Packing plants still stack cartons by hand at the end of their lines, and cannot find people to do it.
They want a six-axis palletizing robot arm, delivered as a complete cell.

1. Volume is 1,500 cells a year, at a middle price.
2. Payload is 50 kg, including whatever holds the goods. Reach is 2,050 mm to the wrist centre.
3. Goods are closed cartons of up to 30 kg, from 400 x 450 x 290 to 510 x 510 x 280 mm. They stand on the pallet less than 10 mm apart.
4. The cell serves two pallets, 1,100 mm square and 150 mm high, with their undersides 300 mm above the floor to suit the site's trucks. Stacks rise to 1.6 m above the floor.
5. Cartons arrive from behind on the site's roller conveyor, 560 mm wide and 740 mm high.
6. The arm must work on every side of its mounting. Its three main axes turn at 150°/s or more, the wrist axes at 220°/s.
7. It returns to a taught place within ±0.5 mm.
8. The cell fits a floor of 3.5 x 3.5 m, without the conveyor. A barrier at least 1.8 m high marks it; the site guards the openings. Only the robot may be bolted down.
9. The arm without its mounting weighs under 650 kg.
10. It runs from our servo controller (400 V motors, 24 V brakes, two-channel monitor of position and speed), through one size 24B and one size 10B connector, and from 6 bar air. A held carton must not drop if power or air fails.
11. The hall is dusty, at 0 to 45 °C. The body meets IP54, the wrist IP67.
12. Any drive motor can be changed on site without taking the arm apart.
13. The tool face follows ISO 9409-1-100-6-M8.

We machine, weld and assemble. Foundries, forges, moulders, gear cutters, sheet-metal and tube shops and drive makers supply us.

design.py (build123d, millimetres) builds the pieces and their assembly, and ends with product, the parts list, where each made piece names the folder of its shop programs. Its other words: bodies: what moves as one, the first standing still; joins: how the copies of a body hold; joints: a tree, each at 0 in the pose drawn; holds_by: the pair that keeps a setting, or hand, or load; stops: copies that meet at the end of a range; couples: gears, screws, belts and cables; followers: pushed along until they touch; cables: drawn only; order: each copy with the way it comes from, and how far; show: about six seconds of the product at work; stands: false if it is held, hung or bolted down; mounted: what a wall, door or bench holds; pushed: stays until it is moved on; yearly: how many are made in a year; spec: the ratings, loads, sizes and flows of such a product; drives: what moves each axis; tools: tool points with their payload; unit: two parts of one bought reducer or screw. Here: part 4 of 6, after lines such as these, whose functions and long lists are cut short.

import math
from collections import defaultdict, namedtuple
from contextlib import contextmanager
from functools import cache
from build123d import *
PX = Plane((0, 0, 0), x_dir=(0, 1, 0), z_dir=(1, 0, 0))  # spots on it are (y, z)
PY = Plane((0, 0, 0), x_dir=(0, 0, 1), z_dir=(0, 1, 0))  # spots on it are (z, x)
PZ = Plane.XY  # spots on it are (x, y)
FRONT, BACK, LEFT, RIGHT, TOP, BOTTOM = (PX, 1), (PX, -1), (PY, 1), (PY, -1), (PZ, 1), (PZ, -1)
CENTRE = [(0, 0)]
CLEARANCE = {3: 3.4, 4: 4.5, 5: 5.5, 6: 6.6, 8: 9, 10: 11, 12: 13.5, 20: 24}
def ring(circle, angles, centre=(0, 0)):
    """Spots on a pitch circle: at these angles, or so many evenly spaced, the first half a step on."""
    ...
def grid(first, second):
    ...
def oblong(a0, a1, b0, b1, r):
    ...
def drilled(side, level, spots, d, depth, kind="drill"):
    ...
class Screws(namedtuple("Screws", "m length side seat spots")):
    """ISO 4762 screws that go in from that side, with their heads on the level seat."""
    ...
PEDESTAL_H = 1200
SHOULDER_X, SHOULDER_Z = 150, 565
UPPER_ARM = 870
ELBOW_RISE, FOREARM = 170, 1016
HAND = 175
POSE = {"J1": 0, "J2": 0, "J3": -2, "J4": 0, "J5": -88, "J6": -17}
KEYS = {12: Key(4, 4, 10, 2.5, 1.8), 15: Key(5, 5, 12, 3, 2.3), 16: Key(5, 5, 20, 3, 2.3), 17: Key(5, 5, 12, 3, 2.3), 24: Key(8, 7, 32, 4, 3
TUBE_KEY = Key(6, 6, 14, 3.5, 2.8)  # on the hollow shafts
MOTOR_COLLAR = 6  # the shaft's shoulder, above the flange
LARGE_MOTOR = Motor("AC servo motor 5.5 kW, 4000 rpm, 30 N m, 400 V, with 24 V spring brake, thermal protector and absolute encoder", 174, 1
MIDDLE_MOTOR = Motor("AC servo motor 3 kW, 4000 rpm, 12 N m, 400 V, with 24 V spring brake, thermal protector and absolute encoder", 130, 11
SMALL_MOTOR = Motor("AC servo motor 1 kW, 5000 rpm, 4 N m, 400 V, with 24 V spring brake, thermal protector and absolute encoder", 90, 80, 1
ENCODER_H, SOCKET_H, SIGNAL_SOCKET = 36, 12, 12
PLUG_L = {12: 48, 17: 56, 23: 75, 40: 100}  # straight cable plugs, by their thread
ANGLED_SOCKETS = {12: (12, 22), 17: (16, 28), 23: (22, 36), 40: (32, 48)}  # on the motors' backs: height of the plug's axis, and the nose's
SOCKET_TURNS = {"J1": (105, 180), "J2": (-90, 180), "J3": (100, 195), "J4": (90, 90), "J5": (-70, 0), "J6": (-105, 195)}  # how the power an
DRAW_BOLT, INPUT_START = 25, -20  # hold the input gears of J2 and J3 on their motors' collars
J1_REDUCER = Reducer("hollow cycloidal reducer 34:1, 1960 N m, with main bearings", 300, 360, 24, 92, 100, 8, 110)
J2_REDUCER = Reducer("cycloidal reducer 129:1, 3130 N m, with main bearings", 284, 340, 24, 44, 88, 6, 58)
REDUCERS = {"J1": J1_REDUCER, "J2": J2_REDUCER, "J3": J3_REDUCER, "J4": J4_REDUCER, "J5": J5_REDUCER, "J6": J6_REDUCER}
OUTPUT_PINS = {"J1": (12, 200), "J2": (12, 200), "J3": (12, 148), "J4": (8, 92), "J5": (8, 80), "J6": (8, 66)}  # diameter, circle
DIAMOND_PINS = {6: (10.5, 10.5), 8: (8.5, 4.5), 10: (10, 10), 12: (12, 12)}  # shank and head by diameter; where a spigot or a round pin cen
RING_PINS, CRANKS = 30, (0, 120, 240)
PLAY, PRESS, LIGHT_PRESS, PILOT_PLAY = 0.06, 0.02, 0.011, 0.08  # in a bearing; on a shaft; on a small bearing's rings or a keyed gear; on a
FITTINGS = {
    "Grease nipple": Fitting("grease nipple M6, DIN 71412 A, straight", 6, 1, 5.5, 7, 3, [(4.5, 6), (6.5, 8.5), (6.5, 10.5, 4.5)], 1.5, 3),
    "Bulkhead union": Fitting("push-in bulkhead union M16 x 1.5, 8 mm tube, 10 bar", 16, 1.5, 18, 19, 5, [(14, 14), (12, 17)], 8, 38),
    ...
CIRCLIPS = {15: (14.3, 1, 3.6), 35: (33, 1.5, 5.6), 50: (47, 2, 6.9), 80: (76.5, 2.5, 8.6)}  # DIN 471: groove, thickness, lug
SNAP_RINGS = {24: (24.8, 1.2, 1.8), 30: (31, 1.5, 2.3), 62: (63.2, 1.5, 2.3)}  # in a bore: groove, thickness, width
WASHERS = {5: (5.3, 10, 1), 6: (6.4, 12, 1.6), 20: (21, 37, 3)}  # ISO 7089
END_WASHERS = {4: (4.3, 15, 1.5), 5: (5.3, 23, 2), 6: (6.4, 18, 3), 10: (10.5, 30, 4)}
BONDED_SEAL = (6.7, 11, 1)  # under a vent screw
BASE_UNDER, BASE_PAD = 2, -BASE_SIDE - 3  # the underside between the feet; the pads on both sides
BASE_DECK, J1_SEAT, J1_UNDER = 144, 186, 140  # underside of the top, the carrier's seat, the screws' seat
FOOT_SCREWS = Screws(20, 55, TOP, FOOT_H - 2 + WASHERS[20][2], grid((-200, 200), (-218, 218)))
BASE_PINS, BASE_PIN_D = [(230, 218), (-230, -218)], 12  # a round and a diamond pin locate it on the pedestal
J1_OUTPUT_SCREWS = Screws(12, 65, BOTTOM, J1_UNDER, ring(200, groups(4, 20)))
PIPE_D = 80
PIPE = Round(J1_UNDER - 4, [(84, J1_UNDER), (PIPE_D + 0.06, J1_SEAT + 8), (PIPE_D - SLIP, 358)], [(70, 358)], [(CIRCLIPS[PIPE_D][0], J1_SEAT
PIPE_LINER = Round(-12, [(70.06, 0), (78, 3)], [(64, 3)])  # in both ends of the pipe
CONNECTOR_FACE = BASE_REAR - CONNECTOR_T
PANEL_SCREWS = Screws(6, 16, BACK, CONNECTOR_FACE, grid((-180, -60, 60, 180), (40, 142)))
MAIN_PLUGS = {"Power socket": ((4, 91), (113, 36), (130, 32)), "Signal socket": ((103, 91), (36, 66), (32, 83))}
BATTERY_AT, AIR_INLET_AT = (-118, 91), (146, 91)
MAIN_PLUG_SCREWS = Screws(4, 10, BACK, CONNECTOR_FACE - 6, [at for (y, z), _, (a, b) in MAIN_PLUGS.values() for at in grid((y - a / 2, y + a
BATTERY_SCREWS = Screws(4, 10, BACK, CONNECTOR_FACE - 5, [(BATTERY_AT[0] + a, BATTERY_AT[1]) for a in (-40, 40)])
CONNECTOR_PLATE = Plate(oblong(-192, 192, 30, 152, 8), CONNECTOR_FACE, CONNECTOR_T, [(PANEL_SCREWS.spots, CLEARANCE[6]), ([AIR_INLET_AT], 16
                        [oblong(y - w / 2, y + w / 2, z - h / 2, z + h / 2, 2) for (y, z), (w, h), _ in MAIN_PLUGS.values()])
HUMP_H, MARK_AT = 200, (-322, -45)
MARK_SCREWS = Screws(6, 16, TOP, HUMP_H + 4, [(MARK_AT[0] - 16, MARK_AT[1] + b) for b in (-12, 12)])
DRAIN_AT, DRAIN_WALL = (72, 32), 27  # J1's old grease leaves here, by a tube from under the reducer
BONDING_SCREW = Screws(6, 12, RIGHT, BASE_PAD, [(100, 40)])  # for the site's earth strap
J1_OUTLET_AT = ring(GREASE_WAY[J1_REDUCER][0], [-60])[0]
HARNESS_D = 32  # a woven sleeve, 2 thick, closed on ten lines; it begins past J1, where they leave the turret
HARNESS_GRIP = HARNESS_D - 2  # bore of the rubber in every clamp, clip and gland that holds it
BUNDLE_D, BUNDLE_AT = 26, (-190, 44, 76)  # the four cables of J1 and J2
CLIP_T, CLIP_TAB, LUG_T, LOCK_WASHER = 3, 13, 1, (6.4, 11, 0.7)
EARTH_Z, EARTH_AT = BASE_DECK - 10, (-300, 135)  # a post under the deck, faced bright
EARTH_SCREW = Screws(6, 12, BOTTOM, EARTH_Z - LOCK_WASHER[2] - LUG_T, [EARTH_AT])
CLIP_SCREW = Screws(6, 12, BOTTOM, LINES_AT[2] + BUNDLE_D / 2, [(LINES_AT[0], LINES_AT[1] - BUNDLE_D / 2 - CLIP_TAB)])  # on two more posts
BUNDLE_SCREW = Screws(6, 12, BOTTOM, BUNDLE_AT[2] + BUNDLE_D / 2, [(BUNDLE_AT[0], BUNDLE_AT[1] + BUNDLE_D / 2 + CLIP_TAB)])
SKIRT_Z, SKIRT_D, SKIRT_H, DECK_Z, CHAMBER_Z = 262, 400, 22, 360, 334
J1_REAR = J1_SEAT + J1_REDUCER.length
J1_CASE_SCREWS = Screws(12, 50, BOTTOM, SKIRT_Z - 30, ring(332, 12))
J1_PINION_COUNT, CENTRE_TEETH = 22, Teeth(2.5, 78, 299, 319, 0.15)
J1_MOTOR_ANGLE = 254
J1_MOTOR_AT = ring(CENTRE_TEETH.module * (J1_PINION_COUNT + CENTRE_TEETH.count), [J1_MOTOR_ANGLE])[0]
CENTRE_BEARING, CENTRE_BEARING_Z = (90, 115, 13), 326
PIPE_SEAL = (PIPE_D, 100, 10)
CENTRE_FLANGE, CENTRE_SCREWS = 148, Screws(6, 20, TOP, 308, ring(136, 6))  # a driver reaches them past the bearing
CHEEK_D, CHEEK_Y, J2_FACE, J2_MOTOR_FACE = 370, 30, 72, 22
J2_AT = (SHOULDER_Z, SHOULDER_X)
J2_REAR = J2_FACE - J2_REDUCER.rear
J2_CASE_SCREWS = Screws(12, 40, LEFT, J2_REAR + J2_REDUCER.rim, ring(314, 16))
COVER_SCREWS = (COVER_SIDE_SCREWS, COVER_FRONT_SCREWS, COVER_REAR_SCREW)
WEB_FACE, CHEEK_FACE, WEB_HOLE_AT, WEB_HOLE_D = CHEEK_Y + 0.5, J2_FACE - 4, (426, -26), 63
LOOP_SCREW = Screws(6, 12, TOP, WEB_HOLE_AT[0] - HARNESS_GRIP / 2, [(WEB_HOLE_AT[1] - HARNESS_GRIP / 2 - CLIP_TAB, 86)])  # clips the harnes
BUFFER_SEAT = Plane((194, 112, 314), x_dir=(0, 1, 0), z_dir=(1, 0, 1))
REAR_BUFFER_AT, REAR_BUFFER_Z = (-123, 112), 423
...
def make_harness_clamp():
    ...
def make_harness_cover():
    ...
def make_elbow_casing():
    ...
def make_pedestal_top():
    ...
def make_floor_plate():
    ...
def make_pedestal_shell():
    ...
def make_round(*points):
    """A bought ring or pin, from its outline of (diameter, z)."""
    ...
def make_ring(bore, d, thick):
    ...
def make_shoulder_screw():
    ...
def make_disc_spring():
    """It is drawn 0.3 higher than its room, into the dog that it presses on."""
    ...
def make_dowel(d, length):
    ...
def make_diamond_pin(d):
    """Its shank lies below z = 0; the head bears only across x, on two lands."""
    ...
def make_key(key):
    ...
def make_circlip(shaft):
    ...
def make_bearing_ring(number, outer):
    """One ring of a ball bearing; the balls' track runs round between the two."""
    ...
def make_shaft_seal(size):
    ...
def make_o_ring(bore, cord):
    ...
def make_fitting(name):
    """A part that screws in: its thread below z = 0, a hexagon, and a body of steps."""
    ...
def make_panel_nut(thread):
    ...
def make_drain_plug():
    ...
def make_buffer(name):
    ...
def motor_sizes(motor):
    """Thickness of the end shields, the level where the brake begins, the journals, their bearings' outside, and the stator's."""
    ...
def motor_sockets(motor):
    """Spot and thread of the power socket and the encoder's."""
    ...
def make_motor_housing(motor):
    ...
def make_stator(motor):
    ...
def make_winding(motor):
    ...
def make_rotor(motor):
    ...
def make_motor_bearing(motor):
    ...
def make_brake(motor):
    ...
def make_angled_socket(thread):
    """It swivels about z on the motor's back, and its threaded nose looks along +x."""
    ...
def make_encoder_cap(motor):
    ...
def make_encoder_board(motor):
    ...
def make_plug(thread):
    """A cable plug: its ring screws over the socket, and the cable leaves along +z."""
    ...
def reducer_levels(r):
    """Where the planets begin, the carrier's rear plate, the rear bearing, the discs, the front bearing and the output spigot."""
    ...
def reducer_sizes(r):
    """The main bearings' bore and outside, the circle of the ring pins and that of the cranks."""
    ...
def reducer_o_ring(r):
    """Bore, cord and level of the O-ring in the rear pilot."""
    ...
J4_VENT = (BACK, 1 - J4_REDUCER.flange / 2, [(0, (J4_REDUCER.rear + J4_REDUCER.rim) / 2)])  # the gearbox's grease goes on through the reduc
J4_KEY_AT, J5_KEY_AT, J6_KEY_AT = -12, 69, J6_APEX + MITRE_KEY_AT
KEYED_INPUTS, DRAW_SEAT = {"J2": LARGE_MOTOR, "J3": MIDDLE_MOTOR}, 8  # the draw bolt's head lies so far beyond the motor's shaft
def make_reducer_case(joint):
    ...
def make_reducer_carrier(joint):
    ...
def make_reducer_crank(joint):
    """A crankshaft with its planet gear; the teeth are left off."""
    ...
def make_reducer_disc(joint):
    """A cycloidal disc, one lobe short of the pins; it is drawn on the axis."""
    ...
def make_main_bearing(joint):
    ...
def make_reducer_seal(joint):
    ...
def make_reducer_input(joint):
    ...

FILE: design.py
def bevel_gap(size, distance):
    """The gap between two teeth of a mitre gear, across the pitch cone so far from the apex; its flanks are spherical involutes."""
    heel, _, count = size
    pitch, addendum = math.pi / 4, math.sqrt(2) / count
    base = math.asin(math.sin(pitch) * math.cos(math.radians(20)))

    def rolled(cone):
        return math.acos(math.cos(cone) / math.cos(base)) / math.sin(base) - math.acos(math.tan(base) / math.tan(cone)) if cone > base else 0

    def spot(cone, side):
        turn = side * (math.pi / (2 * count) + BEVEL_BACKLASH / (4 * heel) + rolled(cone) - rolled(pitch))
        ray = Vector(math.sin(cone) * math.cos(turn), math.sin(cone) * math.sin(turn), math.cos(cone))
        return ray * (distance * math.sqrt(2) / (ray.X + ray.Z))

    cones = [pitch - math.atan(1.25 * addendum), base + 0.004, pitch, pitch + math.atan(1.1 * addendum)]
    a, b, c, d, e, f, g, h = [spot(cone, -1) for cone in cones] + [spot(cone, 1) for cone in cones[::-1]]
    return Wire([Edge.make_line(a, b), Edge.make_three_point_arc(b, c, d), Edge.make_line(d, e), Edge.make_three_point_arc(e, f, g), Edge.make_line(g, h), Edge.make_line(h, a)])


def make_bevel(name, cuts=()):
    """A mitre gear with the apex of its cone at the origin, and a tooth on +x."""
    size, hub, face, end, bore, key = BEVELS[name]
    heel, toe, count = size
    back, tip = 2 * heel - max(hub, 2 * heel - 10) / 2, math.sqrt(2) / count
    crown = [(4 * toe - 2 * face, face), (2 * toe * (1 + tip), toe * (1 - tip)), (2 * heel * (1 + tip), heel * (1 - tip)), (4 * heel - 2 * back, back)]
    with BuildPart() as gear:
        add(revolved([*crown, (hub, back + 0.5), (hub, end), *stepped(face, [(bore - LIGHT_PRESS, end)], -1)[::-1]]))
        gap = Solid.make_loft([bevel_gap(size, distance) for distance in (1.15 * toe, 1.45 * heel)], ruled=True)
        add([gap.rotate(Axis.Z, 360 * (k + 0.5) / count) for k in range(count)], mode=Mode.SUBTRACT)
        keyway(key, bore - LIGHT_PRESS, face, end)
        machine(cuts)
    return gear.part


# ================================================================ bought: connectors and air parts


def make_main_socket(name):
    _, (w, h), (a, b) = MAIN_PLUGS[name]
    flange = CONNECTOR_FACE - MAIN_PLUG_SCREWS.seat
    with BuildPart() as socket:
        add([prism(outline(oblong(-a / 2 - 5, a / 2 + 5, -b / 2 - 5, b / 2 + 5, 4)), PZ, 0, flange), prism(outline(oblong(-w / 2, w / 2, -h / 2, h / 2, 5)), PZ, flange, 29), brick((3 - w / 2, w / 2 - 3), (3 - h / 2, h / 2 - 3), (-16, 0))])
        add(prism(outline(oblong(3 - w / 2, w / 2 - 3, 3 - h / 2, h / 2 - 3, 3)), PZ, 14, 29), mode=Mode.SUBTRACT)
        with Locations((0, 0, 19)), GridLocations(9, 9, w // 9 - 1, h // 9 - 1):
            Cylinder(1.25, 10)
        machine([drilled(TOP, flange, grid((-a / 2, a / 2), (-b / 2, b / 2)), CLEARANCE[4], flange)])
    return socket.part


def make_battery_box():
    with BuildPart() as box:
        add([prism(outline(oblong(-47, 47, -16, 16, 8)), PZ, 0, 5), softened(prism(outline(oblong(-33, 33, -33, 33, 10)), PZ, 0, 62), PZ, 62, 3)])
        machine([drilled(TOP, 5, [(y - BATTERY_AT[0], 0) for y, _ in BATTERY_SCREWS.spots], CLEARANCE[4], 5)])
    return box.part


def make_clip(d):
    """A P-clip for a bundle of that diameter: its tab lies on z = 0 round the screw, and its eye runs along x."""
    eye = (d / 2 + CLIP_TAB, -d / 2 - CLIP_T)
    with BuildPart() as clip:
        add([rod(d + 2 * CLIP_T - 0.2, -8, 8, PX, eye), brick((-8, 8), (-8, eye[0]), (-CLIP_T, 0))])
        add([rod(d - 0.4, -8, 8, PX, eye), rod(CLEARANCE[6], -CLIP_T, 0)], mode=Mode.SUBTRACT)
    return clip.part


def make_pipe_liner():
    with BuildPart() as liner:
        turned(PIPE_LINER)
    return liner.part


def make_earth_lug():
    with BuildPart() as lug:
        add([rod(12, -LUG_T, 0), brick((-3, 3), (-16, 0), (-LUG_T, 0)), rod(6, -22, -12, PY, (-3.4, 0))])
        add(rod(6.4, -LUG_T, 0), mode=Mode.SUBTRACT)
    return lug.part


def make_grommet():
    """It lines the whole hole, from its flange on the inner face, where it opens like a trumpet toward the bend."""
    d, length = WEB_HOLE_D, CHEEK_FACE - WEB_FACE + 1
    return make_round((d - 2, -length), (d + 1, 3 - length), (d + 1, 0), (d + 8, 0), (d + 8, 3, 1), (d - 3, 3, 2), (HARNESS_D + 8, -22, 30), (HARNESS_D, 4 - length), (HARNESS_D, -length))


def make_clamp_liner():
    half = [(LINER_D, LINER_L / 2 - 5), (LINER_D + 3, LINER_L / 2 - 4), (LINER_D + 3, LINER_L / 2, 1), (HARNESS_D + 4, LINER_L / 2, 1), (HARNESS_GRIP, LINER_L / 2 - 9, 10)]
    return make_round(*half, *[(d, -z, *r) for d, z, *r in half[::-1]])


def make_harness_gland():
    """Its insert is drawn as the cap nut closes it on the harness."""
    with BuildPart() as gland:
        add(make_fitting("Harness gland"))
        add(revolved([(HARNESS_D + 6, 8), (HARNESS_D + 6, 28), (HARNESS_GRIP, 24), (HARNESS_GRIP, 12)]))
    return gland.part


def make_set_screw(m, length):
    return make_round((0, 0), (m, 0), (m, 0.5 - length), (m - 1, -length), (0, -length))


def make_hose_clamp():
    with BuildPart() as clamp:
        add(prism(outline(oblong(-28, 28, -10, 10, 3)), PZ, 0, HOSE_CLAMP_H))
        add([rod(d, -10, 10, PY, (HOSE_CLAMP_H / 2, x)) for x, d in ((-HOSES_APART / 2, HOSE_D), (HOSES_APART / 2, LEAD_D))], mode=Mode.SUBTRACT)
        machine([drilled(TOP, HOSE_CLAMP_H, grid((-20, 20), [0]), CLEARANCE[6], HOSE_CLAMP_H)])
    return clamp.part


def make_valve(coils):
    """Its outlet looks along -y. The one with two coils has a tee on its inlet, the other an elbow."""
    with BuildPart() as valve:
        add([brick((-16, 16), (-14, 14), (0, VALVE_H)), rod(14, -22, -14, PY, (VALVE_H / 2, 0))])
        with Locations((0, 27, VALVE_H / 2 + 1)), GridLocations(16, 0, coils, 1):
            Box(15, 26, VALVE_H - 2)
        add([rod(14, VALVE_H, VALVE_INLET if coils == 2 else VALVE_BRANCH + 8, at=(0, 4)), rod(12, 0, 20 if coils == 2 else -20, PX, (4, VALVE_BRANCH))])
        machine([drilled(TOP, VALVE_H, grid((-11, 11), [-9]), CLEARANCE[4], VALVE_H)])
    return valve.part


def make_suction_cup():
    lip = CUP_D
    with BuildPart() as cup:
        add(revolved([(12, 6), (22, 6), (22, 14), (0.73 * lip, 20.5), (lip, CUP_H - 1.25), (lip, CUP_H), (0.66 * lip, 24), (12, 24), (12, 15), (14.5, 15), (12, 11)]))
    return cup.part


# ================================================================ bought: what stands in the cell


def make_post_cap():
    w, _, wall = POST_TUBE
    with BuildPart() as cap:
        add(softened(prism(outline(oblong(-w / 2, w / 2, -w / 2, w / 2, 2 * wall)), PZ, 0, 5), PZ, 5, 2))
        sawn((w - 2 * wall - 3, w - 2 * wall - 3, wall), -17)
        ribs = outline(oblong(wall - w / 2 - 0.03, w / 2 - wall + 0.03, wall - w / 2 - 0.03, w / 2 - wall + 0.03, 2 * wall)).cut(outline(oblong(-20.5, 20.5, -20.5, 20.5, wall))).face()
        add([prism(ribs, PZ, z, z + 1.5) for z in (-15, -10, -5)])  # drawn as pressed into the tube
    return cap.part


def make_pallet():
    half = PALLET / 2
    with BuildPart() as pallet:
        add(prism(outline(oblong(-half, half, -half, half, 30)), PZ, 0, PALLET_H))
        for at in (-PALLET / 5, PALLET / 5):  # the forks go in from all four sides
            add([prism(outline(oblong(at - 135, at + 135, 32, 112, 12)), PX, -half, half), prism(outline(oblong(32, 112, at - 135, at + 135, 12)), PY, -half, half)], mode=Mode.SUBTRACT)
    return pallet.part


def make_carton(size):
    with BuildPart() as carton:
        Box(*size, align=(Align.CENTER, Align.CENTER, Align.MIN))
        fillet(carton.edges(), 4)
    return carton.part


def make_conveyor():
    """Its end lies at the origin, and it runs along +y."""
    width, length, top = CONVEYOR_SIZE
    legs = (80, length - 120)
    with BuildPart() as conveyor:
        for x in (-width / 2, width / 2 - 30):
            add([brick((x, x + 30), (0, length), (top - 70, top - 8)), *[brick((x, x + 30), (y, y + 40), (0, top - 70)) for y in legs]])
        add([brick((30 - width / 2, width / 2 - 30), (y, y + 40), (280, 310)) for y in legs])
        add([rod(ROLLER_D, 30 - width / 2, width / 2 - 30, PX, (y, top - ROLLER_D / 2)) for y in range(ROLLER_STEP // 2, length, ROLLER_STEP)])
    return conveyor.part


# ================================================================ where the pieces go, in the order of assembly

X, Y, FLIP = PX.location, PY.location, Rot(180, 0, 0)
BASE = Pos(0, 0, PEDESTAL_H) * Rot(0, 0, -90)
TURRET = BASE * Rot(0, 0, POSE["J1"])
ARM = TURRET * Pos(SHOULDER_X, 0, SHOULDER_Z) * Rot(0, POSE["J2"], 0)
ELBOW = ARM * Pos(0, 0, UPPER_ARM) * Rot(0, -POSE["J3"], 0)
FORE = ELBOW * Pos(0, 0, ELBOW_RISE) * X
ROLL = FORE * Rot(0, 0, POSE["J4"])
WRIST = ELBOW * Pos(FOREARM, 0, ELBOW_RISE) * Rot(POSE["J4"], 0, 0)
TILT = WRIST * Rot(0, -POSE["J5"], 0)
FLANGE = TILT * X * Rot(0, 0, POSE["J6"])
TOOL = FLANGE * Pos(0, 0, HAND)
GRIP = TOOL * Pos(0, 0, ADAPTER_T)
DOG = TURRET * Pos(STOP_X, 0, 0)

PLACES, BODIES, JOINS, ORDER = defaultdict(list), defaultdict(list), [], [[]]


def on(side, level, spot=(0, 0)):
    """The place on that side and level, with its z looking out."""
    plane, sign = side
    return plane.location * Pos(*spot, level) * (FLIP if sign < 0 else Location())


def point(frame, *at):
    return [round(v, 3) for v in (frame * Pos(*at)).position]


def way(frame, side, length=1):
    plane, sign = side
    return [round(v, 5) for v in Plane(frame * plane.location).z_dir * sign * length]


def put(name, body, *places):
    """Notes copies of a piece on that body, and gives their names."""
    copies = [f"{name}-{len(PLACES[name]) + k + 1}" for k in range(len(places))]
    PLACES[name] += places
    BODIES[body] += copies
    return copies


def bring(copies, frame, side, travel):
    ORDER[-1].append({"put": copies, "from": way(frame, side), "travel": travel})


def join(how, copies, others):
    JOINS.extend([a, b, how] for a in copies for b in others)


def fit(name, body, places, side=TOP, travel=40, **joins):
    """One step: the copies come from that side of their own frame."""
    places = places if isinstance(places, list) else [places]
    copies = put(name, body, *places)
    bring(copies, places[0], side, travel)
    for how, others in joins.items():
        join(how, copies, others)
    return copies


@contextmanager
def group(name, frame, side, travel):
    """What is fitted inside is built on the bench, and then comes from that side as one."""
    ORDER.append([])
    yield
    steps = ORDER.pop()
    ORDER[-1].append({"group": name, "steps": steps})
    bring(["@" + name], frame, side, travel)


def fasten(screws, body, frame, washers=False):
    places = [frame * on(screws.side, screws.seat, at) for at in screws.spots]
    if washers:
        fit(f"Washer M{screws.m}", body, places, TOP, 10)
        places = [place * Pos(0, 0, WASHERS[screws.m][2]) for place in places]
    return fit(f"Screw M{screws.m}x{screws.length}", body, places, TOP, screws.length + 5)


def end_screw(m, length, body, place):
    """A screw and a thick washer hold a gear on its shaft's end; place lies on the gear's face and looks out."""
    fit(f"End washer M{m}", body, place, TOP, 10)
    fasten(Screws(m, length, TOP, END_WASHERS[m][2], CENTRE), body, place)


def vent(body, place):
    """A screw on a bonded seal shuts the port where old grease and air leave."""
    fit("Bonded seal", body, place, TOP, 10)
    fasten(Screws(6, 8, TOP, BONDED_SEAL[2], CENTRE), body, place)


def grease_ports(body, frame, side, level, spots):
    fit("Grease nipple", body, frame * on(side, level, spots[0]), TOP, 10)
    vent(body, frame * on(side, level, spots[1]))


def reach_in(name, body, frame, side, level, spots, lift):
    """Pieces that come in toward the frame's z, and only then go down so far into their holes."""
    for at in spots:
        outward = frame * Rot(0, 0, math.degrees(math.atan2(at[1], at[0])))
        ORDER[-1].append({"put": put(name, body, frame * on(side, level, at)), "path": [way(frame, side, lift), way(outward, FRONT, 400)]})


def fit_key(key, d, at, body, shaft, then=None):
    """A key goes into its seat from the side; then is the way that it has come to get there."""
    copies = fit(f"Key {key.width}x{key.high}x{key.length}", body, shaft * Pos(d / 2 - key.seat, 0, at) * X, TOP, key.high + 1)
    if then:
        ORDER[-1][-1] = {"put": copies, "path": [way(shaft, FRONT, key.seat + 0.5), then]}


def fit_bearing(number, place, outer, inner, side, travel=30, housing=(), shaft=()):
    """The two rings of a ball bearing, on their two bodies."""
    rings = put(f"Bearing {number} outer ring", outer, place), put(f"Bearing {number} inner ring", inner, place)
    bring(rings[0] + rings[1], place, side, travel)
    join("press", rings[0], housing)
    join("press", rings[1], shaft)
    return rings


def fit_dowel(d, length, body, place, hole):
    """Half of it is pressed into the piece whose face lies at place."""
    fit(f"Dowel {d}x{length}", body, place * Pos(0, 0, -length / 2), TOP, length, press=hole)


def diamond_pin_name(d):
    return "Diamond pin" if d == BASE_PIN_D else f"Diamond pin {d}"


def fit_diamond_pin(d, body, place, other, hole):
    """Its shank is pressed into the piece whose face lies at place; its lands bear square to the line toward the other fit."""
    toward = (place.inverse() * other).position
    fit(diamond_pin_name(d), body, place * Rot(0, 0, math.degrees(math.atan2(toward.Y, toward.X))), TOP, sum(DIAMOND_PINS[d]), press=hole)


def clock_link(joint, body, seat, link):
    """The diamond pin in a link's seat for that reducer's carrier."""
    d, circle = OUTPUT_PINS[joint]
    fit_diamond_pin(d, body, seat * Pos(circle / 2, 0, 0), seat, link)


def fit_reducer(joint, place, case, carrier, shaft, side, travel, turn=0, phase=0):
    """A reducer with its three bodies; turn clocks the carrier, and phase the input. Gives the input's copy, unless that comes with the motor."""
    r, name, inner = REDUCERS[joint], joint + " reducer ", place * Rot(0, 0, turn)
    _, _, rear_bearing, discs, front_bearing, spigot = reducer_levels(r)
    fixed, output = put(name + "case", case, place), put(name + "carrier", carrier, inner)
    driven = [] if joint in KEYED_INPUTS else put(name + "input", shaft, place * Rot(0, 0, phase))
    others = (put(name + "bearing", case, place * Pos(0, 0, rear_bearing), place * Pos(0, 0, spigot - min(discs - rear_bearing, spigot - front_bearing)))
              + put(name + "seal", case, place * Pos(0, 0, spigot + 2)) + put(name + "O-ring", case, place * Pos(0, 0, reducer_o_ring(r)[2]))
              + put(name + "crank", carrier, *[inner * Pos(*at) for at in ring(reducer_sizes(r)[3], CRANKS)])
              + put(name + "disc", carrier, inner * Pos(0, 0, discs + 0.5), inner * Pos(0, 0, (discs + front_bearing + 1) / 2) * Rot(0, 0, 120)))
    bring(fixed + output + driven + others, place, side, travel)
    return driven


MOTORS = {"Large": LARGE_MOTOR, "Middle": MIDDLE_MOTOR, "Small": SMALL_MOTOR}
DRIVEN_BY, MOTOR_PLACES, PLUG_ENDS = {}, {}, defaultdict(list)


def fit_motor(joint, size, place, body, phase=0):
    """A motor with its key, and its pinion or its reducer's input gear, is screwed to its face and plugged in. phase clocks the shaft."""
    motor, name, rotor, shaft = MOTORS[size], size + " motor ", joint + " rotor", place * Rot(0, 0, phase)
    shield, rear, *_ = motor_sizes(motor)
    sockets = [(place * Pos(*at, -motor.length) * Rot(0, 0, turn) * FLIP, thread) for (at, thread), turn in zip(motor_sockets(motor), SOCKET_TURNS[joint])]
    with group(joint + " motor", place, BOTTOM, 260):
        DRIVEN_BY[joint] = put(name + "stator", body, place) + put(name + "rotor", rotor, shaft)
        parts = [copy for part in ("housing", "winding", "brake") for copy in put(name + part, body, place)]
        parts += put(name + "bearing", body, place * Pos(0, 0, -shield), place * Pos(0, 0, rear + 1)) + put(name + "O-ring", body, place * Pos(0, 0, -0.6))
        parts += put(name + "encoder cap", body, place * Pos(0, 0, -motor.length)) + put(name + "encoder board", body, place * Pos(0, 0, -motor.length - ENCODER_H / 2 - 5))
        parts += put(name + "power socket", body, sockets[0][0]) + put(name + "signal socket", body, sockets[1][0])
        bring(DRIVEN_BY[joint] + parts, place, BOTTOM, 10)
        fit_key(motor.key, motor.shaft, motor.key_at, rotor, shaft)
        if joint in PINIONS:
            fit(joint + " pinion", rotor, shaft, TOP, motor.reach)
            end_screw(motor.end_screw, END_SCREWS[joint], rotor, shaft * Pos(0, 0, PINIONS[joint].inside[0][1]))
        else:
            fit(joint + " reducer input", rotor, shaft * Pos(0, 0, MOTOR_COLLAR - INPUT_START), TOP, motor.reach)
            fasten(Screws(motor.end_screw, DRAW_BOLT, TOP, motor.reach + DRAW_SEAT, CENTRE), rotor, shaft)
    fasten(motor_screws(motor), body, place)
    for socket, thread in sockets:
        high, reach = ANGLED_SOCKETS[thread]
        plug = socket * on(FRONT, reach - SOCKET_H + 2, (0, high))
        fit(f"Plug M{thread}", body, plug, TOP, SOCKET_H)
        PLUG_ENDS[joint].append((body, plug, (0, 0, PLUG_L[thread]), (0, 0, -1)))
    MOTOR_PLACES[joint] = (body, place, motor)


def meshing(angle, wheel, pinion):
    """How a pinion that stands at that angle round a wheel is clocked, so that their teeth fall between each other."""
    return angle + 180 + (180 + angle * wheel) / pinion


def mitred(place, mate, count):
    """How a mitre gear at place is clocked, so that its teeth fall between those of its mate."""
    toward = [Plane(a.inverse() * b).z_dir for a, b in ((place, mate), (mate, place))]
    return sum(math.degrees(math.atan2(v.Y, v.X)) for v in toward) + 180 / count


def fit_bevel(name, body, apex, shaft, key_at):
    """The shim that sets its mesh, its key, the gear, and the screw that holds it on."""
    _, _, face, end, bore, key = BEVELS[name]
    fit(f"Shim {bore}", body, apex * Pos(0, 0, end), BOTTOM, end)
    fit_key(key, bore, key_at, body, apex, way(apex, BOTTOM, 40))
    fit(name, body, apex, BOTTOM, end - face, press=shaft)
    if name == "Bevel pinion":
        fit("Set screw", body, apex * on(LEFT, bore / 2 + 5, PINION_SET_SCREW.spots[0]), TOP, 10)
    else:
        end_screw(*{12: (4, 10), 18: (5, 12)}[bore], body, apex * on(BOTTOM, face))


def fit_clip(name, screw, body, frame, turn):
    plane, sign = screw.side
    fit(name, body, frame * on((plane, -sign), screw.seat - sign * CLIP_T, screw.spots[0]) * Rot(0, 0, turn), BOTTOM)
    fasten(screw, body, frame)


def through_panel(name, body, place, thick):
    """A socket, union or gland goes through its plate and takes a nut behind it."""
    fit(name, body, place, TOP, 30)
    fit(f"Panel nut M{FITTINGS[name].thread}", body, place * Pos(0, 0, -thick) * FLIP, TOP, 20)


def build_pedestal():
    floor = fit("Floor plate", "frame", BASE)
    middle = BASE * Pos(PEDESTAL_X, 0, -PEDESTAL_TOP - SHELL.width / 2)
    first = fit("Pedestal shell", "frame", middle * Pos(-SHELL_X, 0, 0) * X, BOTTOM, weld=floor)
    second = fit("Pedestal shell", "frame", middle * Rot(0, 0, 180) * Pos(-SHELL_X, 0, 0) * X, BOTTOM, weld=floor + first)
    top = fit("Pedestal top", "frame", BASE, weld=first + second)
    round_pin, diamond = (BASE * Pos(*at) for at in BASE_PINS)
    fit_dowel(BASE_PIN_D, 2 * BASE_PIN_D, "frame", round_pin, top)
    fit_diamond_pin(BASE_PIN_D, "frame", diamond, round_pin, top)


def build_swivel():
    with group("swivel", BASE, TOP, 60):
        turret = fit("Turret", "turret", TURRET)
        fit("Shaft seal", "turret", TURRET * on(BOTTOM, CENTRE_BEARING_Z + 17 + PIPE_SEAL[2]), TOP, 110, press=turret)
        with group("J1 reducer", TURRET, BOTTOM, 90):
            fit_reducer("J1", TURRET * on(BOTTOM, J1_REAR), "turret", "frame", "J1 input", TOP, 10, POSE["J1"])
            with group("centre gear", TURRET, TOP, 40):
                gear = fit("Centre gear", "J1 input", TURRET)
                fit_bearing(6818, TURRET * Pos(0, 0, CENTRE_BEARING_Z), "turret", "J1 input", TOP, shaft=gear)
            fasten(CENTRE_SCREWS, "J1 input", TURRET)
        fasten(J1_CASE_SCREWS, "turret", TURRET)
        fit("Dog bracket", "turret", TURRET, BOTTOM)
        fasten(STOP_SCREWS, "turret", TURRET)
        with group("dog", DOG, BOTTOM, 40):
            fit("Limit dog", "dog", DOG)
            fasten(EAR_SCREWS, "dog", DOG)
        fit("Disc spring", "turret", DOG * Pos(0, 0, LIMIT_DOG.low), BOTTOM, 10)
        fit("Shoulder screw", "turret", DOG * on(BOTTOM, LIMIT_DOG.low), TOP, 55)
        with group("base", BASE, BOTTOM, 200):
            base = fit("Base", "frame", BASE)
            clock_link("J1", "frame", BASE * on(TOP, J1_SEAT), base)
            pipe = fit("Cable pipe", "frame", BASE, BOTTOM, 380, press=base)
            fit(f"Circlip {PIPE_D}", "frame", BASE * Pos(0, 0, J1_SEAT), TOP, 190)
            for place in (on(TOP, PIPE.outside[-1][1]), on(BOTTOM, PIPE.start)):
                fit("Pipe liner", "frame", BASE * place, TOP, 20, press=pipe)
        fasten(J1_OUTPUT_SCREWS, "frame", BASE)
        for place in (on(BOTTOM, J1_UNDER, J1_OUTLET_AT), on(LEFT, BASE_PAD + DRAIN_WALL, DRAIN_AT)):
            fit("Tube connector", "frame", BASE * place, TOP, 10)
        fit_clip("Bundle clip", CLIP_SCREW, "frame", BASE, 0)
        fit_clip("Bundle clip", BUNDLE_SCREW, "frame", BASE, 180)
        for name in ("Toothed washer", "Earth lug"):
            fit(name, "frame", BASE * Pos(*EARTH_AT, EARTH_Z - LOCK_WASHER[2]), BOTTOM)
        fasten(EARTH_SCREW, "frame", BASE, washers=True)
    reach_in("Washer M20", "frame", BASE, TOP, FOOT_SCREWS.seat - WASHERS[20][2], FOOT_SCREWS.spots, 200)
    reach_in("Screw M20x55", "frame", BASE, TOP, FOOT_SCREWS.seat, FOOT_SCREWS.spots, 200)
    fit("Zero bracket", "frame", BASE * Pos(*MARK_AT, HUMP_H), BACK, 80)
    fasten(MARK_SCREWS, "frame", BASE)
    fit("Drain plug", "frame", BASE * on(RIGHT, BASE_PAD, DRAIN_AT))
    fasten(BONDING_SCREW, "frame", BASE, washers=True)
    with group("connector plate", BASE, BACK, 40):
        fit("Connector plate", "frame", BASE * X)
        for name, (at, *_) in MAIN_PLUGS.items():
            fit(name, "frame", BASE * on(BACK, CONNECTOR_PLATE.low, at))
        fasten(MAIN_PLUG_SCREWS, "frame", BASE)
        fit("Battery box", "frame", BASE * on(BACK, CONNECTOR_PLATE.low, BATTERY_AT))
        fasten(BATTERY_SCREWS, "frame", BASE)
        through_panel("Bulkhead union", "frame", BASE * on(BACK, CONNECTOR_PLATE.low, AIR_INLET_AT), CONNECTOR_PLATE.thick)
    fasten(PANEL_SCREWS, "frame", BASE)
    grease_ports("turret", TURRET, TOP, DECK_Z, J1_PORTS)
    vent("turret", TURRET * on(RIGHT, J2_MOTOR_FACE, J2_VENT_AT))
    fit("Grommet", "turret", TURRET * on(RIGHT, WEB_FACE, WEB_HOLE_AT), TOP, 50, press=turret)
    fit_clip("Harness clip", LOOP_SCREW, "turret", TURRET, -90)
    for place in (BUFFER_SEAT.location, Pos(*REAR_BUFFER_AT, REAR_BUFFER_Z)):
        fit("Buffer", "turret", TURRET * place)
    for screw, turn in zip(RISER_SCREWS, (0, 180)):
        fit_clip("Bundle clip", screw, "turret", TURRET, turn)
    fit_motor("J1", "Middle", TURRET * on(BOTTOM, DECK_Z, J1_MOTOR_AT), "turret", -meshing(J1_MOTOR_ANGLE, CENTRE_TEETH.count, J1_PINION_COUNT))

def build_shoulder():
    fit_reducer("J2", TURRET * on(LEFT, J2_REAR, J2_AT), "turret", "upper arm", "J2 rotor", TOP, 60, POSE["J2"])
    fasten(J2_CASE_SCREWS.about(J2_AT), "turret", TURRET)
    with group("upper arm", ARM, LEFT, 80):
        arm = fit("Upper arm", "upper arm", ARM)
        clock_link("J2", "upper arm", ARM * on(RIGHT, J2_SEAT), arm)
        clock_link("J3", "upper arm", ARM * on(RIGHT, J3_SEAT, J3_AT), arm)
    fasten(J2_OUTPUT_SCREWS, "upper arm", ARM)
    fit("Grease nipple", "upper arm", [ARM * on(LEFT, J2_OUTPUT_SCREWS.seat), ARM * on(LEFT, J3_OUTPUT_SCREWS.seat, J3_AT)])
    fit_motor("J2", "Large", TURRET * on(LEFT, J2_MOTOR_FACE, J2_AT), "turret")
    bring(put("Shoulder cover", "turret", TURRET * COVER_PLACE), TURRET * Rot(0, 0, COVER_SKEW), RIGHT, 360)
    for screws in COVER_SCREWS:
        fasten(screws, "turret", TURRET, washers=True)
    fit("Clamp liner", "upper arm", [ARM * Pos(0, HARNESS_Y, z) for z in ARM_CLAMPS_AT], LEFT)
    fit("Harness clamp", "upper arm", [ARM * on(LEFT, CLAMP_Y, (z, 0)) * Rot(0, 0, 90) for z in ARM_CLAMPS_AT])
    fasten(CLAMP_SCREWS, "upper arm", ARM)
    fit("Harness cover", "upper arm", ARM * Y)
    fasten(DUCT_SCREWS, "upper arm", ARM)


def build_elbow():
    with group("elbow", ELBOW, RIGHT, 40):
        casing = fit("Elbow casing", "elbow", ELBOW)
        with group("J3 reducer", ELBOW, LEFT, 90):
            fit_reducer("J3", ELBOW * on(LEFT, J3_REAR), "elbow", "upper arm", "J3 rotor", TOP, 10, POSE["J3"])
            fit("Elbow motor flange", "elbow", ELBOW * Y, BOTTOM)
            fasten(J3_FLANGE_SCREWS, "elbow", ELBOW * Y)
        fasten(J3_CASE_SCREWS._replace(spots=J3_CASE_SCREWS.spots[len(ELBOW_STOP_SCREWS.spots):]), "elbow", ELBOW)
        with group("side plate", ELBOW, LEFT, 60):
            fit("Side plate", "elbow", ELBOW * Y)
            for place in ANGLE_PLACES:
                fit("Hood angle", "elbow", ELBOW * place)
                fasten(ANGLE_FOOT_SCREW, "elbow", ELBOW * place, washers=True)
        fasten(SIDE_PLATE_SCREWS, "elbow", ELBOW)
        with group("elbow stop", ELBOW, LEFT, 60):
            stop = fit("Elbow stop", "elbow", ELBOW * Y)
            round_pin, diamond = (ELBOW * on(RIGHT, J3_CASE_SCREWS.seat, at) for at in STOP_PINS)
            fit_dowel(STOP_PIN_D, 2 * STOP_PIN_D, "elbow", round_pin, stop)
            fit_diamond_pin(STOP_PIN_D, "elbow", diamond, round_pin, stop)
            for seat in ELBOW_BUFFER_SEATS:
                fit("Elbow buffer", "elbow", ELBOW * Y * seat.location, TOP, 25)
            fit("Harness bracket", "elbow", ELBOW * Y, BOTTOM)
            fasten(BRACKET_SCREWS, "elbow", ELBOW)
            through_panel("Harness gland", "elbow", ELBOW * on(RIGHT, HARNESS_BRACKET.low, CROSSING_AT), BRACKET_T)
        fasten(ELBOW_STOP_SCREWS, "elbow", ELBOW)
        vent("elbow", ELBOW * on(RIGHT, J3_MOTOR_FACE, J3_VENT_AT))
        _, tube_ring = fit_bearing(6907, FORE * Pos(0, 0, GEARBOX_WEB[1] - TUBE_BEARING[2]), "elbow", "tilt tube", TOP, 80, casing)
        fit("Bearing retainer", "elbow", FORE, TOP, 70)
        fasten(RETAINER_SCREWS, "elbow", FORE)
        with group("J4 reducer", FORE, TOP, 70):
            gearing = FORE * Pos(0, 0, J4_REAR)
            fit_reducer("J4", gearing, "elbow", "wrist", "J4 input", TOP, 10)
            fit_key(TUBE_KEY, 50, J4_KEY_AT, "J4 input", gearing)
            fit("J4 wheel", "J4 input", FORE, BOTTOM)
            fit("Circlip 50", "J4 input", FORE * Pos(0, 0, WHEELS["J4"].start - CIRCLIPS[50][1]), BOTTOM, 10)
            vent("elbow", gearing * on(*J4_VENT[:2], J4_VENT[2][0]))
    fasten(J3_OUTPUT_SCREWS.about(J3_AT), "upper arm", ARM)
    fit_motor("J3", "Middle", ELBOW * on(LEFT, J3_MOTOR_FACE) * Rot(0, 0, -90), "elbow")
    with group("outlets", ELBOW, FRONT, 40):
        fit("Outlet plate", "elbow", ELBOW * X)
        face = CASING_FRONT + OUTLET_PLATE.thick
        for name, at in (("Bulkhead union", AIR_OUTLET_AT), ("Tool socket", TOOL_SOCKET_AT), ("Harness gland", HARNESS_INLET_AT)):
            through_panel(name, "elbow", ELBOW * on(FRONT, face, at), OUTLET_PLATE.thick)
        fit("Plug M12", "elbow", ELBOW * on(FRONT, face + 6, TOOL_SOCKET_AT))
    fasten(OUTLET_SCREWS, "elbow", ELBOW)
    fasten(WALL_SCREWS, "elbow", ELBOW)
    fit("Drain plug", "elbow", ELBOW * on(CHIN_SIDE, CHIN_SEAT.level, CHIN_PLUG_AT))
    with group("roll hub", ROLL, TOP, 40):
        hub = fit("Roll hub", "wrist", ROLL)
        fit("Hub seal", "wrist", ROLL * on(BOTTOM, HUB_SEAL_END), TOP, 10, press=hub)
        clock_link("J4", "wrist", ROLL * on(BOTTOM, J4_SEAT), hub)
    fasten(HUB_SCREWS, "wrist", ROLL)
    with group("tilt tube", FORE, TOP, 170):  # a sleeve, put in through the open gearbox, backs the bearing's inner ring
        tube = fit("Tilt tube", "tilt tube", FORE, press=tube_ring)
        fit("Tube seal", "tilt tube", FORE * on(BOTTOM, TILT_TUBE.inside[0][1]), TOP, 10, press=tube)
    fit("Tool shaft", "tool shaft", FORE, TOP, 830)
    with group("roll tube", ROLL, TOP, 680):
        hub = fit("Tube hub", "wrist", ROLL)
        fit("Roll tube", "wrist", ROLL, press=hub)
        fit("Disc pack", "wrist", ROLL, BOTTOM)
        fasten(PACK_FRONT_SCREWS, "wrist", ROLL)
    fasten(PACK_REAR_SCREWS, "wrist", ROLL)
    fit("Forearm", "elbow", FORE, TOP, 700)
    fasten(FOREARM_SCREWS.about(ROLL_AT), "elbow", ELBOW)
    fit("Hose clamp", "elbow", [FORE * on(LEFT, FOREARM_PAD_H, (x, 0)) * Rot(0, 0, -90) for x in FOREARM_PADS])
    fasten(PAD_SCREWS, "elbow", FORE)


def build_cross_drive(number, place, phase):
    """A cross shaft in its two bearings and its cartridge, with its bevel gear; then its spur gear."""
    body, shaft = f"cross shaft {number}", place * Rot(0, 0, phase)
    with group(f"cartridge {number}", place, TOP, 90):
        cartridge = fit("Cartridge", "hand", place)
        rings = [fit_bearing(6902, place * Pos(0, 0, z), "hand", body, side, 12, cartridge)[1] for z, side in ((CARTRIDGE.start, BOTTOM), (CHEEK_FLOOR - CROSS_BEARING[2], TOP))]
        cross = fit("Cross shaft", body, shaft, BOTTOM, 70, press=sum(rings, []))
        fit_bevel("Small bevel gear", body, shaft, cross, CROSS_SHAFT_KEYS[0][2])
    fasten(CARTRIDGE_SCREWS._replace(side=TOP), "hand", place)
    fit_key(*CROSS_SHAFT_KEYS[1], body, shaft, way(place, TOP, 30))
    fit("Wrist gear", body, shaft)
    fit("Circlip 15", body, shaft * Pos(0, 0, WRIST_TEETH.high), TOP, 10)
    return cartridge


def build_short_shafts(apex):
    """The two shafts in the wrist's neck, with their bearings and bevel gears."""
    outer = fit("Tilt stub", "tilt tube", FORE)
    fit("Needle bearing", "tilt tube", FORE * Pos(0, 0, TILT_STUB.inside[-2][1]), TOP, 15, press=outer)
    fit("Stub seal", "tilt tube", FORE * Pos(0, 0, STUB_SEAL_AT), BOTTOM, 30, press=outer)
    for z, side in zip(NECK_BEARINGS_AT, (BOTTOM, TOP)):
        fit_bearing(6007, FORE * Pos(0, 0, z), "wrist", "tilt tube", side, 50, shaft=outer)
    fit_bevel("Bevel pinion", "tilt tube", apex, outer, FOREARM - TILT_STUB_KEY[2])
    with group("tool stub", FORE, BOTTOM, 170):
        inner = fit("Tool stub", "tool shaft", FORE)
        fit_bearing(6802, FORE * Pos(0, 0, STUB_BEARING_AT), "tilt tube", "tool shaft", BOTTOM, 40, shaft=inner)
    fit("Snap ring 24", "tilt tube", FORE * Pos(0, 0, STUB_BEARING_AT - SNAP_RINGS[24][1]), BOTTOM, 40)
    fit("Tool coupling", "tool shaft", FORE, BOTTOM, 40, press=inner)
    fit_bevel("Small bevel gear", "tool shaft", apex, inner, FOREARM - TOOL_STUB_KEY[2])


def build_wrist():
    """It is built and shimmed on the bench, and slides on to the three splines as one unit; the clamp is drawn tight last."""
    apex = FORE * on(BOTTOM, FOREARM)  # of the bevel gears on the two short shafts
    with group("wrist", FORE, TOP, 130):
        body = fit("Wrist body", "wrist", WRIST)
        clock_link("J5", "wrist", WRIST * Rot(0, J5_POSTS, 0) * on(RIGHT, J5_SEAT), body)
        with group("short shafts", FORE, BOTTOM, 150):
            build_short_shafts(apex)
        fit("Snap ring 62", "wrist", FORE * Pos(0, 0, NECK_RING_AT), BOTTOM, 90)
        fit("Neck seal", "wrist", FORE * Pos(0, 0, NECK_RING_AT - NECK_SEAL[2]), BOTTOM, 90, press=body)
        fit("Tilt coupling", "tilt tube", FORE, BOTTOM, 90, press=["Tilt stub-1"])  # a block, put in through the body's side, backs the pinion
        fit_dowel(6, 20, "wrist", ROLL * on(BOTTOM, SPINDLE_FACE, SPINDLE_PIN[0]), body)
        spindle = fit("Spindle", "wrist", ROLL, BOTTOM, 90)
        fasten(SPINDLE_SCREWS, "wrist", ROLL)
        with group("spindle housing", FORE, BOTTOM, 140):
            housing = fit("Spindle housing", "elbow", FORE)
            for z, side in zip(ROLL_BEARINGS_AT, (BOTTOM, TOP)):
                fit_bearing(7914, FORE * Pos(0, 0, z), "elbow", "wrist", side, 40, housing, spindle)
            fit("Shaft seal", "elbow", FORE * on(BOTTOM, HOUSING_END), BOTTOM, 20, press=housing)
        fit("Bearing spacer", "wrist", ROLL, BOTTOM, 90)
        fit("Lock nut", "wrist", ROLL * Pos(0, 0, BEARING_SPACER.start - LOCK_NUT[2]), BOTTOM, 70)
        fit("Pilot ring", "elbow", FORE, BOTTOM, 90, press=housing)
        fit("Spindle clamp", "wrist", ROLL * CLAMP_TURN, BOTTOM, clamp=spindle)
        fasten(PINCH_SCREW, "wrist", ROLL * CLAMP_TURN)
        _, journal = fit_bearing(6908, WRIST * on(LEFT, TILT_BEARING_AT), "wrist", "hand", TOP, 25, body)
        fit("Pivot seal", "wrist", WRIST * on(RIGHT, BODY_LEFT), BOTTOM, 15, press=body)
        fit("Tilt housing", "hand", TILT, FRONT, 160)
        with group("J5 reducer", WRIST, RIGHT, 60):
            wheel = TILT * Y * FLIP
            phase = mitred(wheel, apex, LARGE_BEVEL[2])
            shaft = fit_reducer("J5", TILT * on(LEFT, J5_REAR), "hand", "wrist", "J5 input", BOTTOM, 10, J5_POSTS + POSE["J5"], -phase)
            fit_bevel("Bevel wheel", "J5 input", wheel * Rot(0, 0, phase), shaft, -J5_REAR - J5_KEY_AT)
        fasten(J5_OUTPUT_SCREWS, "wrist", WRIST)
        fit("Wrist cap", "hand", TILT * Y, BOTTOM)
        fasten(J5_CASE_SCREWS, "hand", TILT)
        vent("hand", TILT * on(RIGHT, WRIST_CAP.start))
        first, second = (TILT * on(LEFT, 0, at) for at in CARTRIDGES_AT)
        phase = mitred(first, apex, SMALL_BEVEL[2])
        join("press", journal, build_cross_drive(1, first, phase))
        phase = meshing(90, WRIST_TEETH.count, WRIST_TEETH.count) - phase
        build_cross_drive(2, second, phase)
        fit("Wrist gasket", "hand", TILT * Y)
        fit("Wrist side cover", "hand", TILT * Y)
        fasten(SIDE_COVER_SCREWS, "hand", TILT)
        grease_ports("hand", TILT, LEFT, SIDE_COVER_SCREWS.seat, WRIST_PORTS)
        with group("J6 reducer", TILT, FRONT, 40):
            wheel = TILT * on(FRONT, CROSS_X)
            phase = mitred(wheel, second * Rot(0, 0, phase), SMALL_BEVEL[2])
            shaft = fit_reducer("J6", TILT * on(FRONT, J6_REAR), "hand", "flange", "J6 input", TOP, 10, POSE["J6"], phase)
            fit_bevel("Small bevel gear", "J6 input", wheel * Rot(0, 0, phase), shaft, J6_REAR + J6_KEY_AT - CROSS_X)
        fasten(J6_CASE_SCREWS, "hand", TILT)
        with group("tool flange", FLANGE, TOP, 30):
            flange = fit("Tool flange", "flange", FLANGE)
            clock_link("J6", "flange", FLANGE * on(BOTTOM, J6_SEAT), flange)
            fit_diamond_pin(8, "flange", TOOL * Pos(*TOOL_DOWEL[0]), TOOL, flange)
        fasten(FLANGE_SCREWS, "flange", FLANGE)
        fit("Flange plug", "flange", FLANGE * Pos(0, 0, HAND - 6.5), TOP, 20)
    reach_in("Screw M10x35", "elbow", FORE, BOTTOM, HOUSING_SCREWS.seat, HOUSING_SCREWS.spots, 40)
    fit("Flange plug", "elbow", FORE * on(ACCESS_SIDE, ACCESS_FACE, PINCH_SCREW.spots[0]), TOP, 20)


def build_gearbox():
    out = way(FORE, BOTTOM, 60)
    fit_key(*TILT_TUBE_KEY, "tilt tube", FORE, out)
    fit("J5 wheel", "tilt tube", FORE, BOTTOM, 60)
    fit("Circlip 35", "tilt tube", FORE * Pos(0, 0, WHEELS["J5"].start - CIRCLIPS[35][1]), BOTTOM, 40)
    fit_key(*TOOL_SHAFT_KEY, "tool shaft", FORE, out)
    fit("J6 wheel", "tool shaft", FORE, BOTTOM)
    with group("motor plate", FORE, BOTTOM, 40):
        plate = fit("Motor plate", "elbow", FORE)
        fit_bearing(6903, FORE * Pos(0, 0, TOOL_SHAFT.start), "elbow", "tool shaft", TOP, 20, plate, ["Tool shaft-1"])
        fit("Snap ring 30", "elbow", FORE * Pos(0, 0, SHAFT_BEARING_END), TOP, 10)
        round_pin, diamond = (FORE * Pos(*at, GEARBOX_REAR) for at in PLATE_DOWELS)
        fit_dowel(6, 20, "elbow", round_pin, plate)
        fit_diamond_pin(6, "elbow", diamond, round_pin, plate)
        grease_ports("elbow", FORE, BOTTOM, WRIST_MOTOR_FACE, GEARBOX_PORTS)
    fasten(PLATE_SCREWS.about(ROLL_AT), "elbow", ELBOW)
    for joint, clock in WRIST_MOTOR_CLOCKS.items():
        fit_motor(joint, "Small", FORE * Pos(*MOTORS_AT[joint], WRIST_MOTOR_FACE) * Rot(0, 0, clock), "elbow", meshing(MOTOR_ANGLES[joint], WHEEL_TEETH[joint].count, PINION_TEETH[joint].count) - clock)
    fit_clip("Branch clip", BRANCH_SCREW, "elbow", FORE, 90)
    bring(put("Elbow hood", "elbow", ELBOW * HOOD_PLACE), ELBOW, RIGHT, 400)
    fasten(HOOD_SCREWS, "elbow", ELBOW, washers=True)
    for place in ANGLE_PLACES:
        fasten(ANGLE_WALL_SCREW, "elbow", ELBOW * place, washers=True)


def build_gripper():
    with group("adapter", TOOL, TOP, 30):
        adapter = fit("Adapter", "flange", TOOL)
        fit_dowel(8, 16, "flange", GRIP * Pos(*ADAPTER_DOWEL[0]), adapter)
    fasten(ADAPTER_SCREWS, "flange", TOOL)
    with group("gripper", GRIP, TOP, 40):
        fit("Top plate", "flange", GRIP)
        for name, at in zip(("Bulkhead union", "Tool socket"), GRIPPER_INLETS):
            fit(name, "flange", GRIP * on(BOTTOM, 0, at), TOP, 20)
        fit("Gripper post", "flange", [GRIP * Pos(x, y, TOP_T) * Rot(0, 0, 180 * (x < 0)) for x, y in POSTS_AT])
        fasten(POST_TOP_SCREWS, "flange", GRIP)
        with group("cup plate", GRIP, TOP, 100):
            fit("Cup plate", "flange", GRIP)
            fit("Plenum gasket", "flange", GRIP, BOTTOM)
            fit("Plenum lid", "flange", GRIP, BOTTOM)
            fasten(LID_SCREWS, "flange", GRIP)
            for name, at in (("Ejector", EJECTOR_AT), ("Blow-off valve", BLOW_OFF_AT), ("Vacuum switch", SWITCH_AT)):
                fit(name, "flange", GRIP * on(BOTTOM, LID_Z, at))
            for name, at in (("Valve", VALVE_AT), ("Blow valve", BLOW_VALVE_AT)):
                fit(name, "flange", GRIP * on(BOTTOM, LID_Z, at) * Rot(0, 0, 180))
            fasten(VALVE_SCREWS, "flange", GRIP)
            fit("Standoff", "flange", [GRIP * on(BOTTOM, LID_Z, at) for at in BOARD_SCREWS.spots])
            fit("Junction board", "flange", GRIP * on(BOTTOM, LID_Z - STANDOFF_H, BOARD_AT))
            fasten(BOARD_SCREWS, "flange", GRIP)
            for at in CUPS_AT:
                place = GRIP * on(TOP, GRIPPER_H + CUP_PLATE_T, at)
                bring(put("Cup stem", "flange", place) + put("Suction cup", "flange", place), place, TOP, 20)
        fasten(POST_FOOT_SCREWS, "flange", GRIP)
        for turn in (0, 180):
            side = GRIP * Rot(0, 0, turn)
            fit("Gripper skin", "flange", side * Pos(-SKIN_X, 0, (GRIPPER_H + TOP_T) / 2) * X, BOTTOM, 160)
            fasten(SKIN_SCREWS, "flange", side)
    reach_in("Screw M8x30", "flange", GRIP, BOTTOM, GRIPPER_SCREWS.seat, GRIPPER_SCREWS.spots, GRIPPER_SCREWS.length + 2)
    fit("Plug M12", "flange", GRIP * on(BOTTOM, -4, GRIPPER_INLETS[1]), TOP, SOCKET_H)


def build_cell():
    """The fence, the two stands with their pallets, and the conveyor. They stand on the floor by their weight; the fence is welded on site."""
    (left, right), (front, rear) = FENCE_X, FENCE_Y
    sides = range(front, rear + 1, BAY)
    spots = grid(FENCE_X, sides) + [(0, front), (left + BAY, rear), (right - BAY, rear)]
    posts = dict(zip(spots, fit("Fence post", "frame", [Pos(*at) for at in spots])))
    conveyor = fit("Conveyor", "frame", Pos(*CONVEYOR_AT), TOP, FENCE_H)
    usual = ("top", "middle", "low")
    bays = [((x, y), (x, y + BAY), usual + ("header",) * ((x, y) == (left, front + BAY))) for x, y in grid(FENCE_X, sides[:-1])]
    bays += [((x, rear), (x + BAY, rear), usual if x + BAY < right else ("top", "hatch", "sill", "low")) for x in range(left, right, BAY)]
    bays += [((x, front), (x + right, front), ("top",)) for x in (left, 0)]
    for a, b, levels in bays:
        along = Pos(*a) * Rot(0, 0, 90 * (a[0] == b[0])) * Pos(POST_TUBE[0] / 2, 0, 0)
        fit("Fence rail" if math.dist(a, b) == BAY else "Long rail", "frame", [along * Pos(0, 0, RAIL_LEVELS[level]) * X for level in levels], FRONT, 60, weld=[posts[a], posts[b]])
    for at, cap in zip(spots, fit("Post cap", "frame", [Pos(*at, FENCE_H) for at in spots])):
        join("press", [cap], [posts[at]])
    half = (STAND_RAIL_L + LEG_TUBE[0]) / 2
    for at in STANDS_AT:
        corners = [Pos(*at) * Rot(0, 0, 90 * k) * Pos(-half, -half, 0) for k in range(4)]
        four = fit("Stand leg", "frame", corners)
        rails = []
        for k, corner in enumerate(corners):
            rails += fit("Stand rail", "frame", corner * Pos(LEG_TUBE[0] / 2, 0, STAND_H - STAND_RAIL_TUBE[1] / 2) * X, LEFT, 60, weld=[four[k], four[(k + 1) % 4]])
        pallet = fit("Pallet", "frame", Pos(*at, STAND_H), rests=rails)
    layer = [Pos(*STANDS_AT[1], STAND_H + PALLET_H) * Pos(*at) for at in grid((-CARTON[0] / 2 - 2, CARTON[0] / 2 + 2), (-CARTON[1] / 2 - 2, CARTON[1] / 2 + 2))]
    cartons = fit("Carton", "frame", layer, rests=pallet)
    fit("Carton", "frame", layer[2] * Pos(0, 0, CARTON[2]), rests=cartons[2:3])
    fit("Small carton", "frame", Pos(*CONVEYOR_AT, CONVEYOR_SIZE[2]) * Pos(0, 4 * ROLLER_STEP, 0), rests=conveyor)


build_pedestal()
build_swivel()
build_shoulder()
build_elbow()
build_gearbox()
build_wrist()
build_gripper()
build_cell()


def placed(name, piece):
    return [place * piece for place in PLACES[name]]


if __name__ == "__main__":
    assembly = Compound(children=[
        *placed("Floor plate", make_floor_plate()),  # Floor plate
        *placed("Pedestal shell", make_pedestal_shell()),  # Pedestal shell
        *placed("Pedestal top", make_pedestal_top()),  # Pedestal top
        *placed("Dowel 12x24", make_dowel(12, 24)),  # Dowel 12x24
        *placed("Diamond pin", make_diamond_pin(BASE_PIN_D)),  # Diamond pin
        *placed("Turret", make_turret()),  # Turret
        *placed("Shaft seal", make_shaft_seal(ROLL_SEAL)),  # Shaft seal
        *placed("Bearing 6818 outer ring", make_bearing_ring(6818, outer=True)),  # Bearing 6818 outer ring
        *placed("Bearing 6818 inner ring", make_bearing_ring(6818, outer=False)),  # Bearing 6818 inner ring
        *placed("J1 reducer case", make_reducer_case("J1")),  # J1 reducer case
        *placed("J1 reducer carrier", make_reducer_carrier("J1")),  # J1 reducer carrier

        *placed("J1 reducer input", make_reducer_input("J1")),  # J1 reducer input
        *placed("J1 reducer bearing", make_main_bearing("J1")),  # J1 reducer bearing
        *placed("J1 reducer seal", make_reducer_seal("J1")),  # J1 reducer seal
        *placed("J1 reducer O-ring", make_o_ring(*reducer_o_ring(J1_REDUCER)[:2])),  # J1 reducer O-ring
        *placed("J1 reducer crank", make_reducer_crank("J1")),  # J1 reducer crank
        *placed("J1 reducer disc", make_reducer_disc("J1")),  # J1 reducer disc
        *placed("Centre gear", make_centre_gear()),  # Centre gear
        *placed("Dog bracket", make_dog_bracket()),  # Dog bracket
        *placed("Limit dog", make_limit_dog()),  # Limit dog
        *placed("Disc spring", make_disc_spring()),  # Disc spring
        *placed("Shoulder screw", make_shoulder_screw()),  # Shoulder screw
        *placed("Base", make_base()),  # Base
        *placed("Cable pipe", make_cable_pipe()),  # Cable pipe
        *placed("Circlip 80", make_circlip(80)),  # Circlip 80
        *placed("Pipe liner", make_pipe_liner()),  # Pipe liner
        *placed("Tube connector", make_fitting("Tube connector")),  # Tube connector
        *placed("Harness clip", make_clip(HARNESS_GRIP)),  # Harness clip
        *placed("Bundle clip", make_clip(BUNDLE_D)),  # Bundle clip
        *placed("Branch clip", make_clip(BRANCH_D)),  # Branch clip
        *placed("Toothed washer", make_ring(*LOCK_WASHER)),  # Toothed washer
        *placed("Earth lug", make_earth_lug()),  # Earth lug
        *placed("Washer M5", make_ring(*WASHERS[5])),  # Washer M5
        *placed("Washer M6", make_ring(*WASHERS[6])),  # Washer M6
        *placed("Washer M20", make_ring(*WASHERS[20])),  # Washer M20
        *placed("Zero bracket", make_zero_bracket()),  # Zero bracket
        *placed("Drain plug", make_drain_plug()),  # Drain plug
        *placed("Connector plate", make_connector_plate()),  # Connector plate
        *placed("Power socket", make_main_socket("Power socket")),  # Power socket
        *placed("Signal socket", make_main_socket("Signal socket")),  # Signal socket
        *placed("Battery box", make_battery_box()),  # Battery box
        *placed("Bulkhead union", make_fitting("Bulkhead union")),  # Bulkhead union
        *placed("Panel nut M16", make_panel_nut(16)),  # Panel nut M16
        *placed("Grease nipple", make_fitting("Grease nipple")),  # Grease nipple
        *placed("Bonded seal", make_ring(*BONDED_SEAL)),  # Bonded seal
        *placed("Grommet", make_grommet()),  # Grommet
        *placed("Buffer", make_buffer("Buffer")),  # Buffer
        *placed("Middle motor stator", make_stator(MIDDLE_MOTOR)),  # Middle motor stator
        *placed("Middle motor rotor", make_rotor(MIDDLE_MOTOR)),  # Middle motor rotor
        *placed("Middle motor housing", make_motor_housing(MIDDLE_MOTOR)),  # Middle motor housing
        *placed("Middle motor winding", make_winding(MIDDLE_MOTOR)),  # Middle motor winding
        *placed("Middle motor brake", make_brake(MIDDLE_MOTOR)),  # Middle motor brake
        *placed("Middle motor bearing", make_motor_bearing(MIDDLE_MOTOR)),  # Middle motor bearing
        *placed("Middle motor O-ring", make_o_ring(MIDDLE_MOTOR.pilot + 3, 2)),  # Middle motor O-ring
        *placed("Middle motor encoder cap", make_encoder_cap(MIDDLE_MOTOR)),  # Middle motor encoder cap
        *placed("Middle motor encoder board", make_encoder_board(MIDDLE_MOTOR)),  # Middle motor encoder board
        *placed("Middle motor power socket", make_angled_socket(MIDDLE_MOTOR.socket)),  # Middle motor power socket
        *placed("Middle motor signal socket", make_angled_socket(SIGNAL_SOCKET)),  # Middle motor signal socket
        *placed("Key 8x7x32", make_key(KEYS[24])),  # Key 8x7x32
        *placed("J1 pinion", make_pinion("J1")),  # J1 pinion
        *placed("End washer M10", make_ring(*END_WASHERS[10])),  # End washer M10
        *placed("Plug M23", make_plug(23)),  # Plug M23
        *placed("Plug M12", make_plug(12)),  # Plug M12
        *placed("J2 reducer case", make_reducer_case("J2")),  # J2 reducer case
        *placed("J2 reducer carrier", make_reducer_carrier("J2")),  # J2 reducer carrier
        *placed("J2 reducer bearing", make_main_bearing("J2")),  # J2 reducer bearing
        *placed("J2 reducer seal", make_reducer_seal("J2")),  # J2 reducer seal
        *placed("J2 reducer O-ring", make_o_ring(*reducer_o_ring(J2_REDUCER)[:2])),  # J2 reducer O-ring
        *placed("J2 reducer crank", make_reducer_crank("J2")),  # J2 reducer crank
        *placed("J2 reducer disc", make_reducer_disc("J2")),  # J2 reducer disc
        *placed("Upper arm", make_upper_arm()),  # Upper arm
        *placed("Large motor stator", make_stator(LARGE_MOTOR)),  # Large motor stator
        *placed("Large motor rotor", make_rotor(LARGE_MOTOR)),  # Large motor rotor
        *placed("Large motor housing", make_motor_housing(LARGE_MOTOR)),  # Large motor housing
        *placed("Large motor winding", make_winding(LARGE_MOTOR)),  # Large motor winding
        *placed("Large motor brake", make_brake(LARGE_MOTOR)),  # Large motor brake
        *placed("Large motor bearing", make_motor_bearing(LARGE_MOTOR)),  # Large motor bearing
        *placed("Large motor O-ring", make_o_ring(LARGE_MOTOR.pilot + 3, 2)),  # Large motor O-ring
        *placed("Large motor encoder cap", make_encoder_cap(LARGE_MOTOR)),  # Large motor encoder cap
        *placed("Large motor encoder board", make_encoder_board(LARGE_MOTOR)),  # Large motor encoder board
        *placed("Large motor power socket", make_angled_socket(LARGE_MOTOR.socket)),  # Large motor power socket
        *placed("Large motor signal socket", make_angled_socket(SIGNAL_SOCKET)),  # Large motor signal socket
        *placed("Key 10x8x50", make_key(KEYS[35])),  # Key 10x8x50
        *placed("J2 reducer input", make_reducer_input("J2")),  # J2 reducer input
        *placed("Plug M40", make_plug(40)),  # Plug M40
        *placed("Shoulder cover", make_shoulder_cover()),  # Shoulder cover
        *placed("Harness clamp", make_harness_clamp()),  # Harness clamp
        *placed("Clamp liner", make_clamp_liner()),  # Clamp liner
        *placed("Harness cover", make_harness_cover()),  # Harness cover
        *placed("Elbow casing", make_elbow_casing()),  # Elbow casing
        *placed("J3 reducer case", make_reducer_case("J3")),  # J3 reducer case
        *placed("J3 reducer carrier", make_reducer_carrier("J3")),  # J3 reducer carrier
        *placed("J3 reducer bearing", make_main_bearing("J3")),  # J3 reducer bearing
        *placed("J3 reducer seal", make_reducer_seal("J3")),  # J3 reducer seal
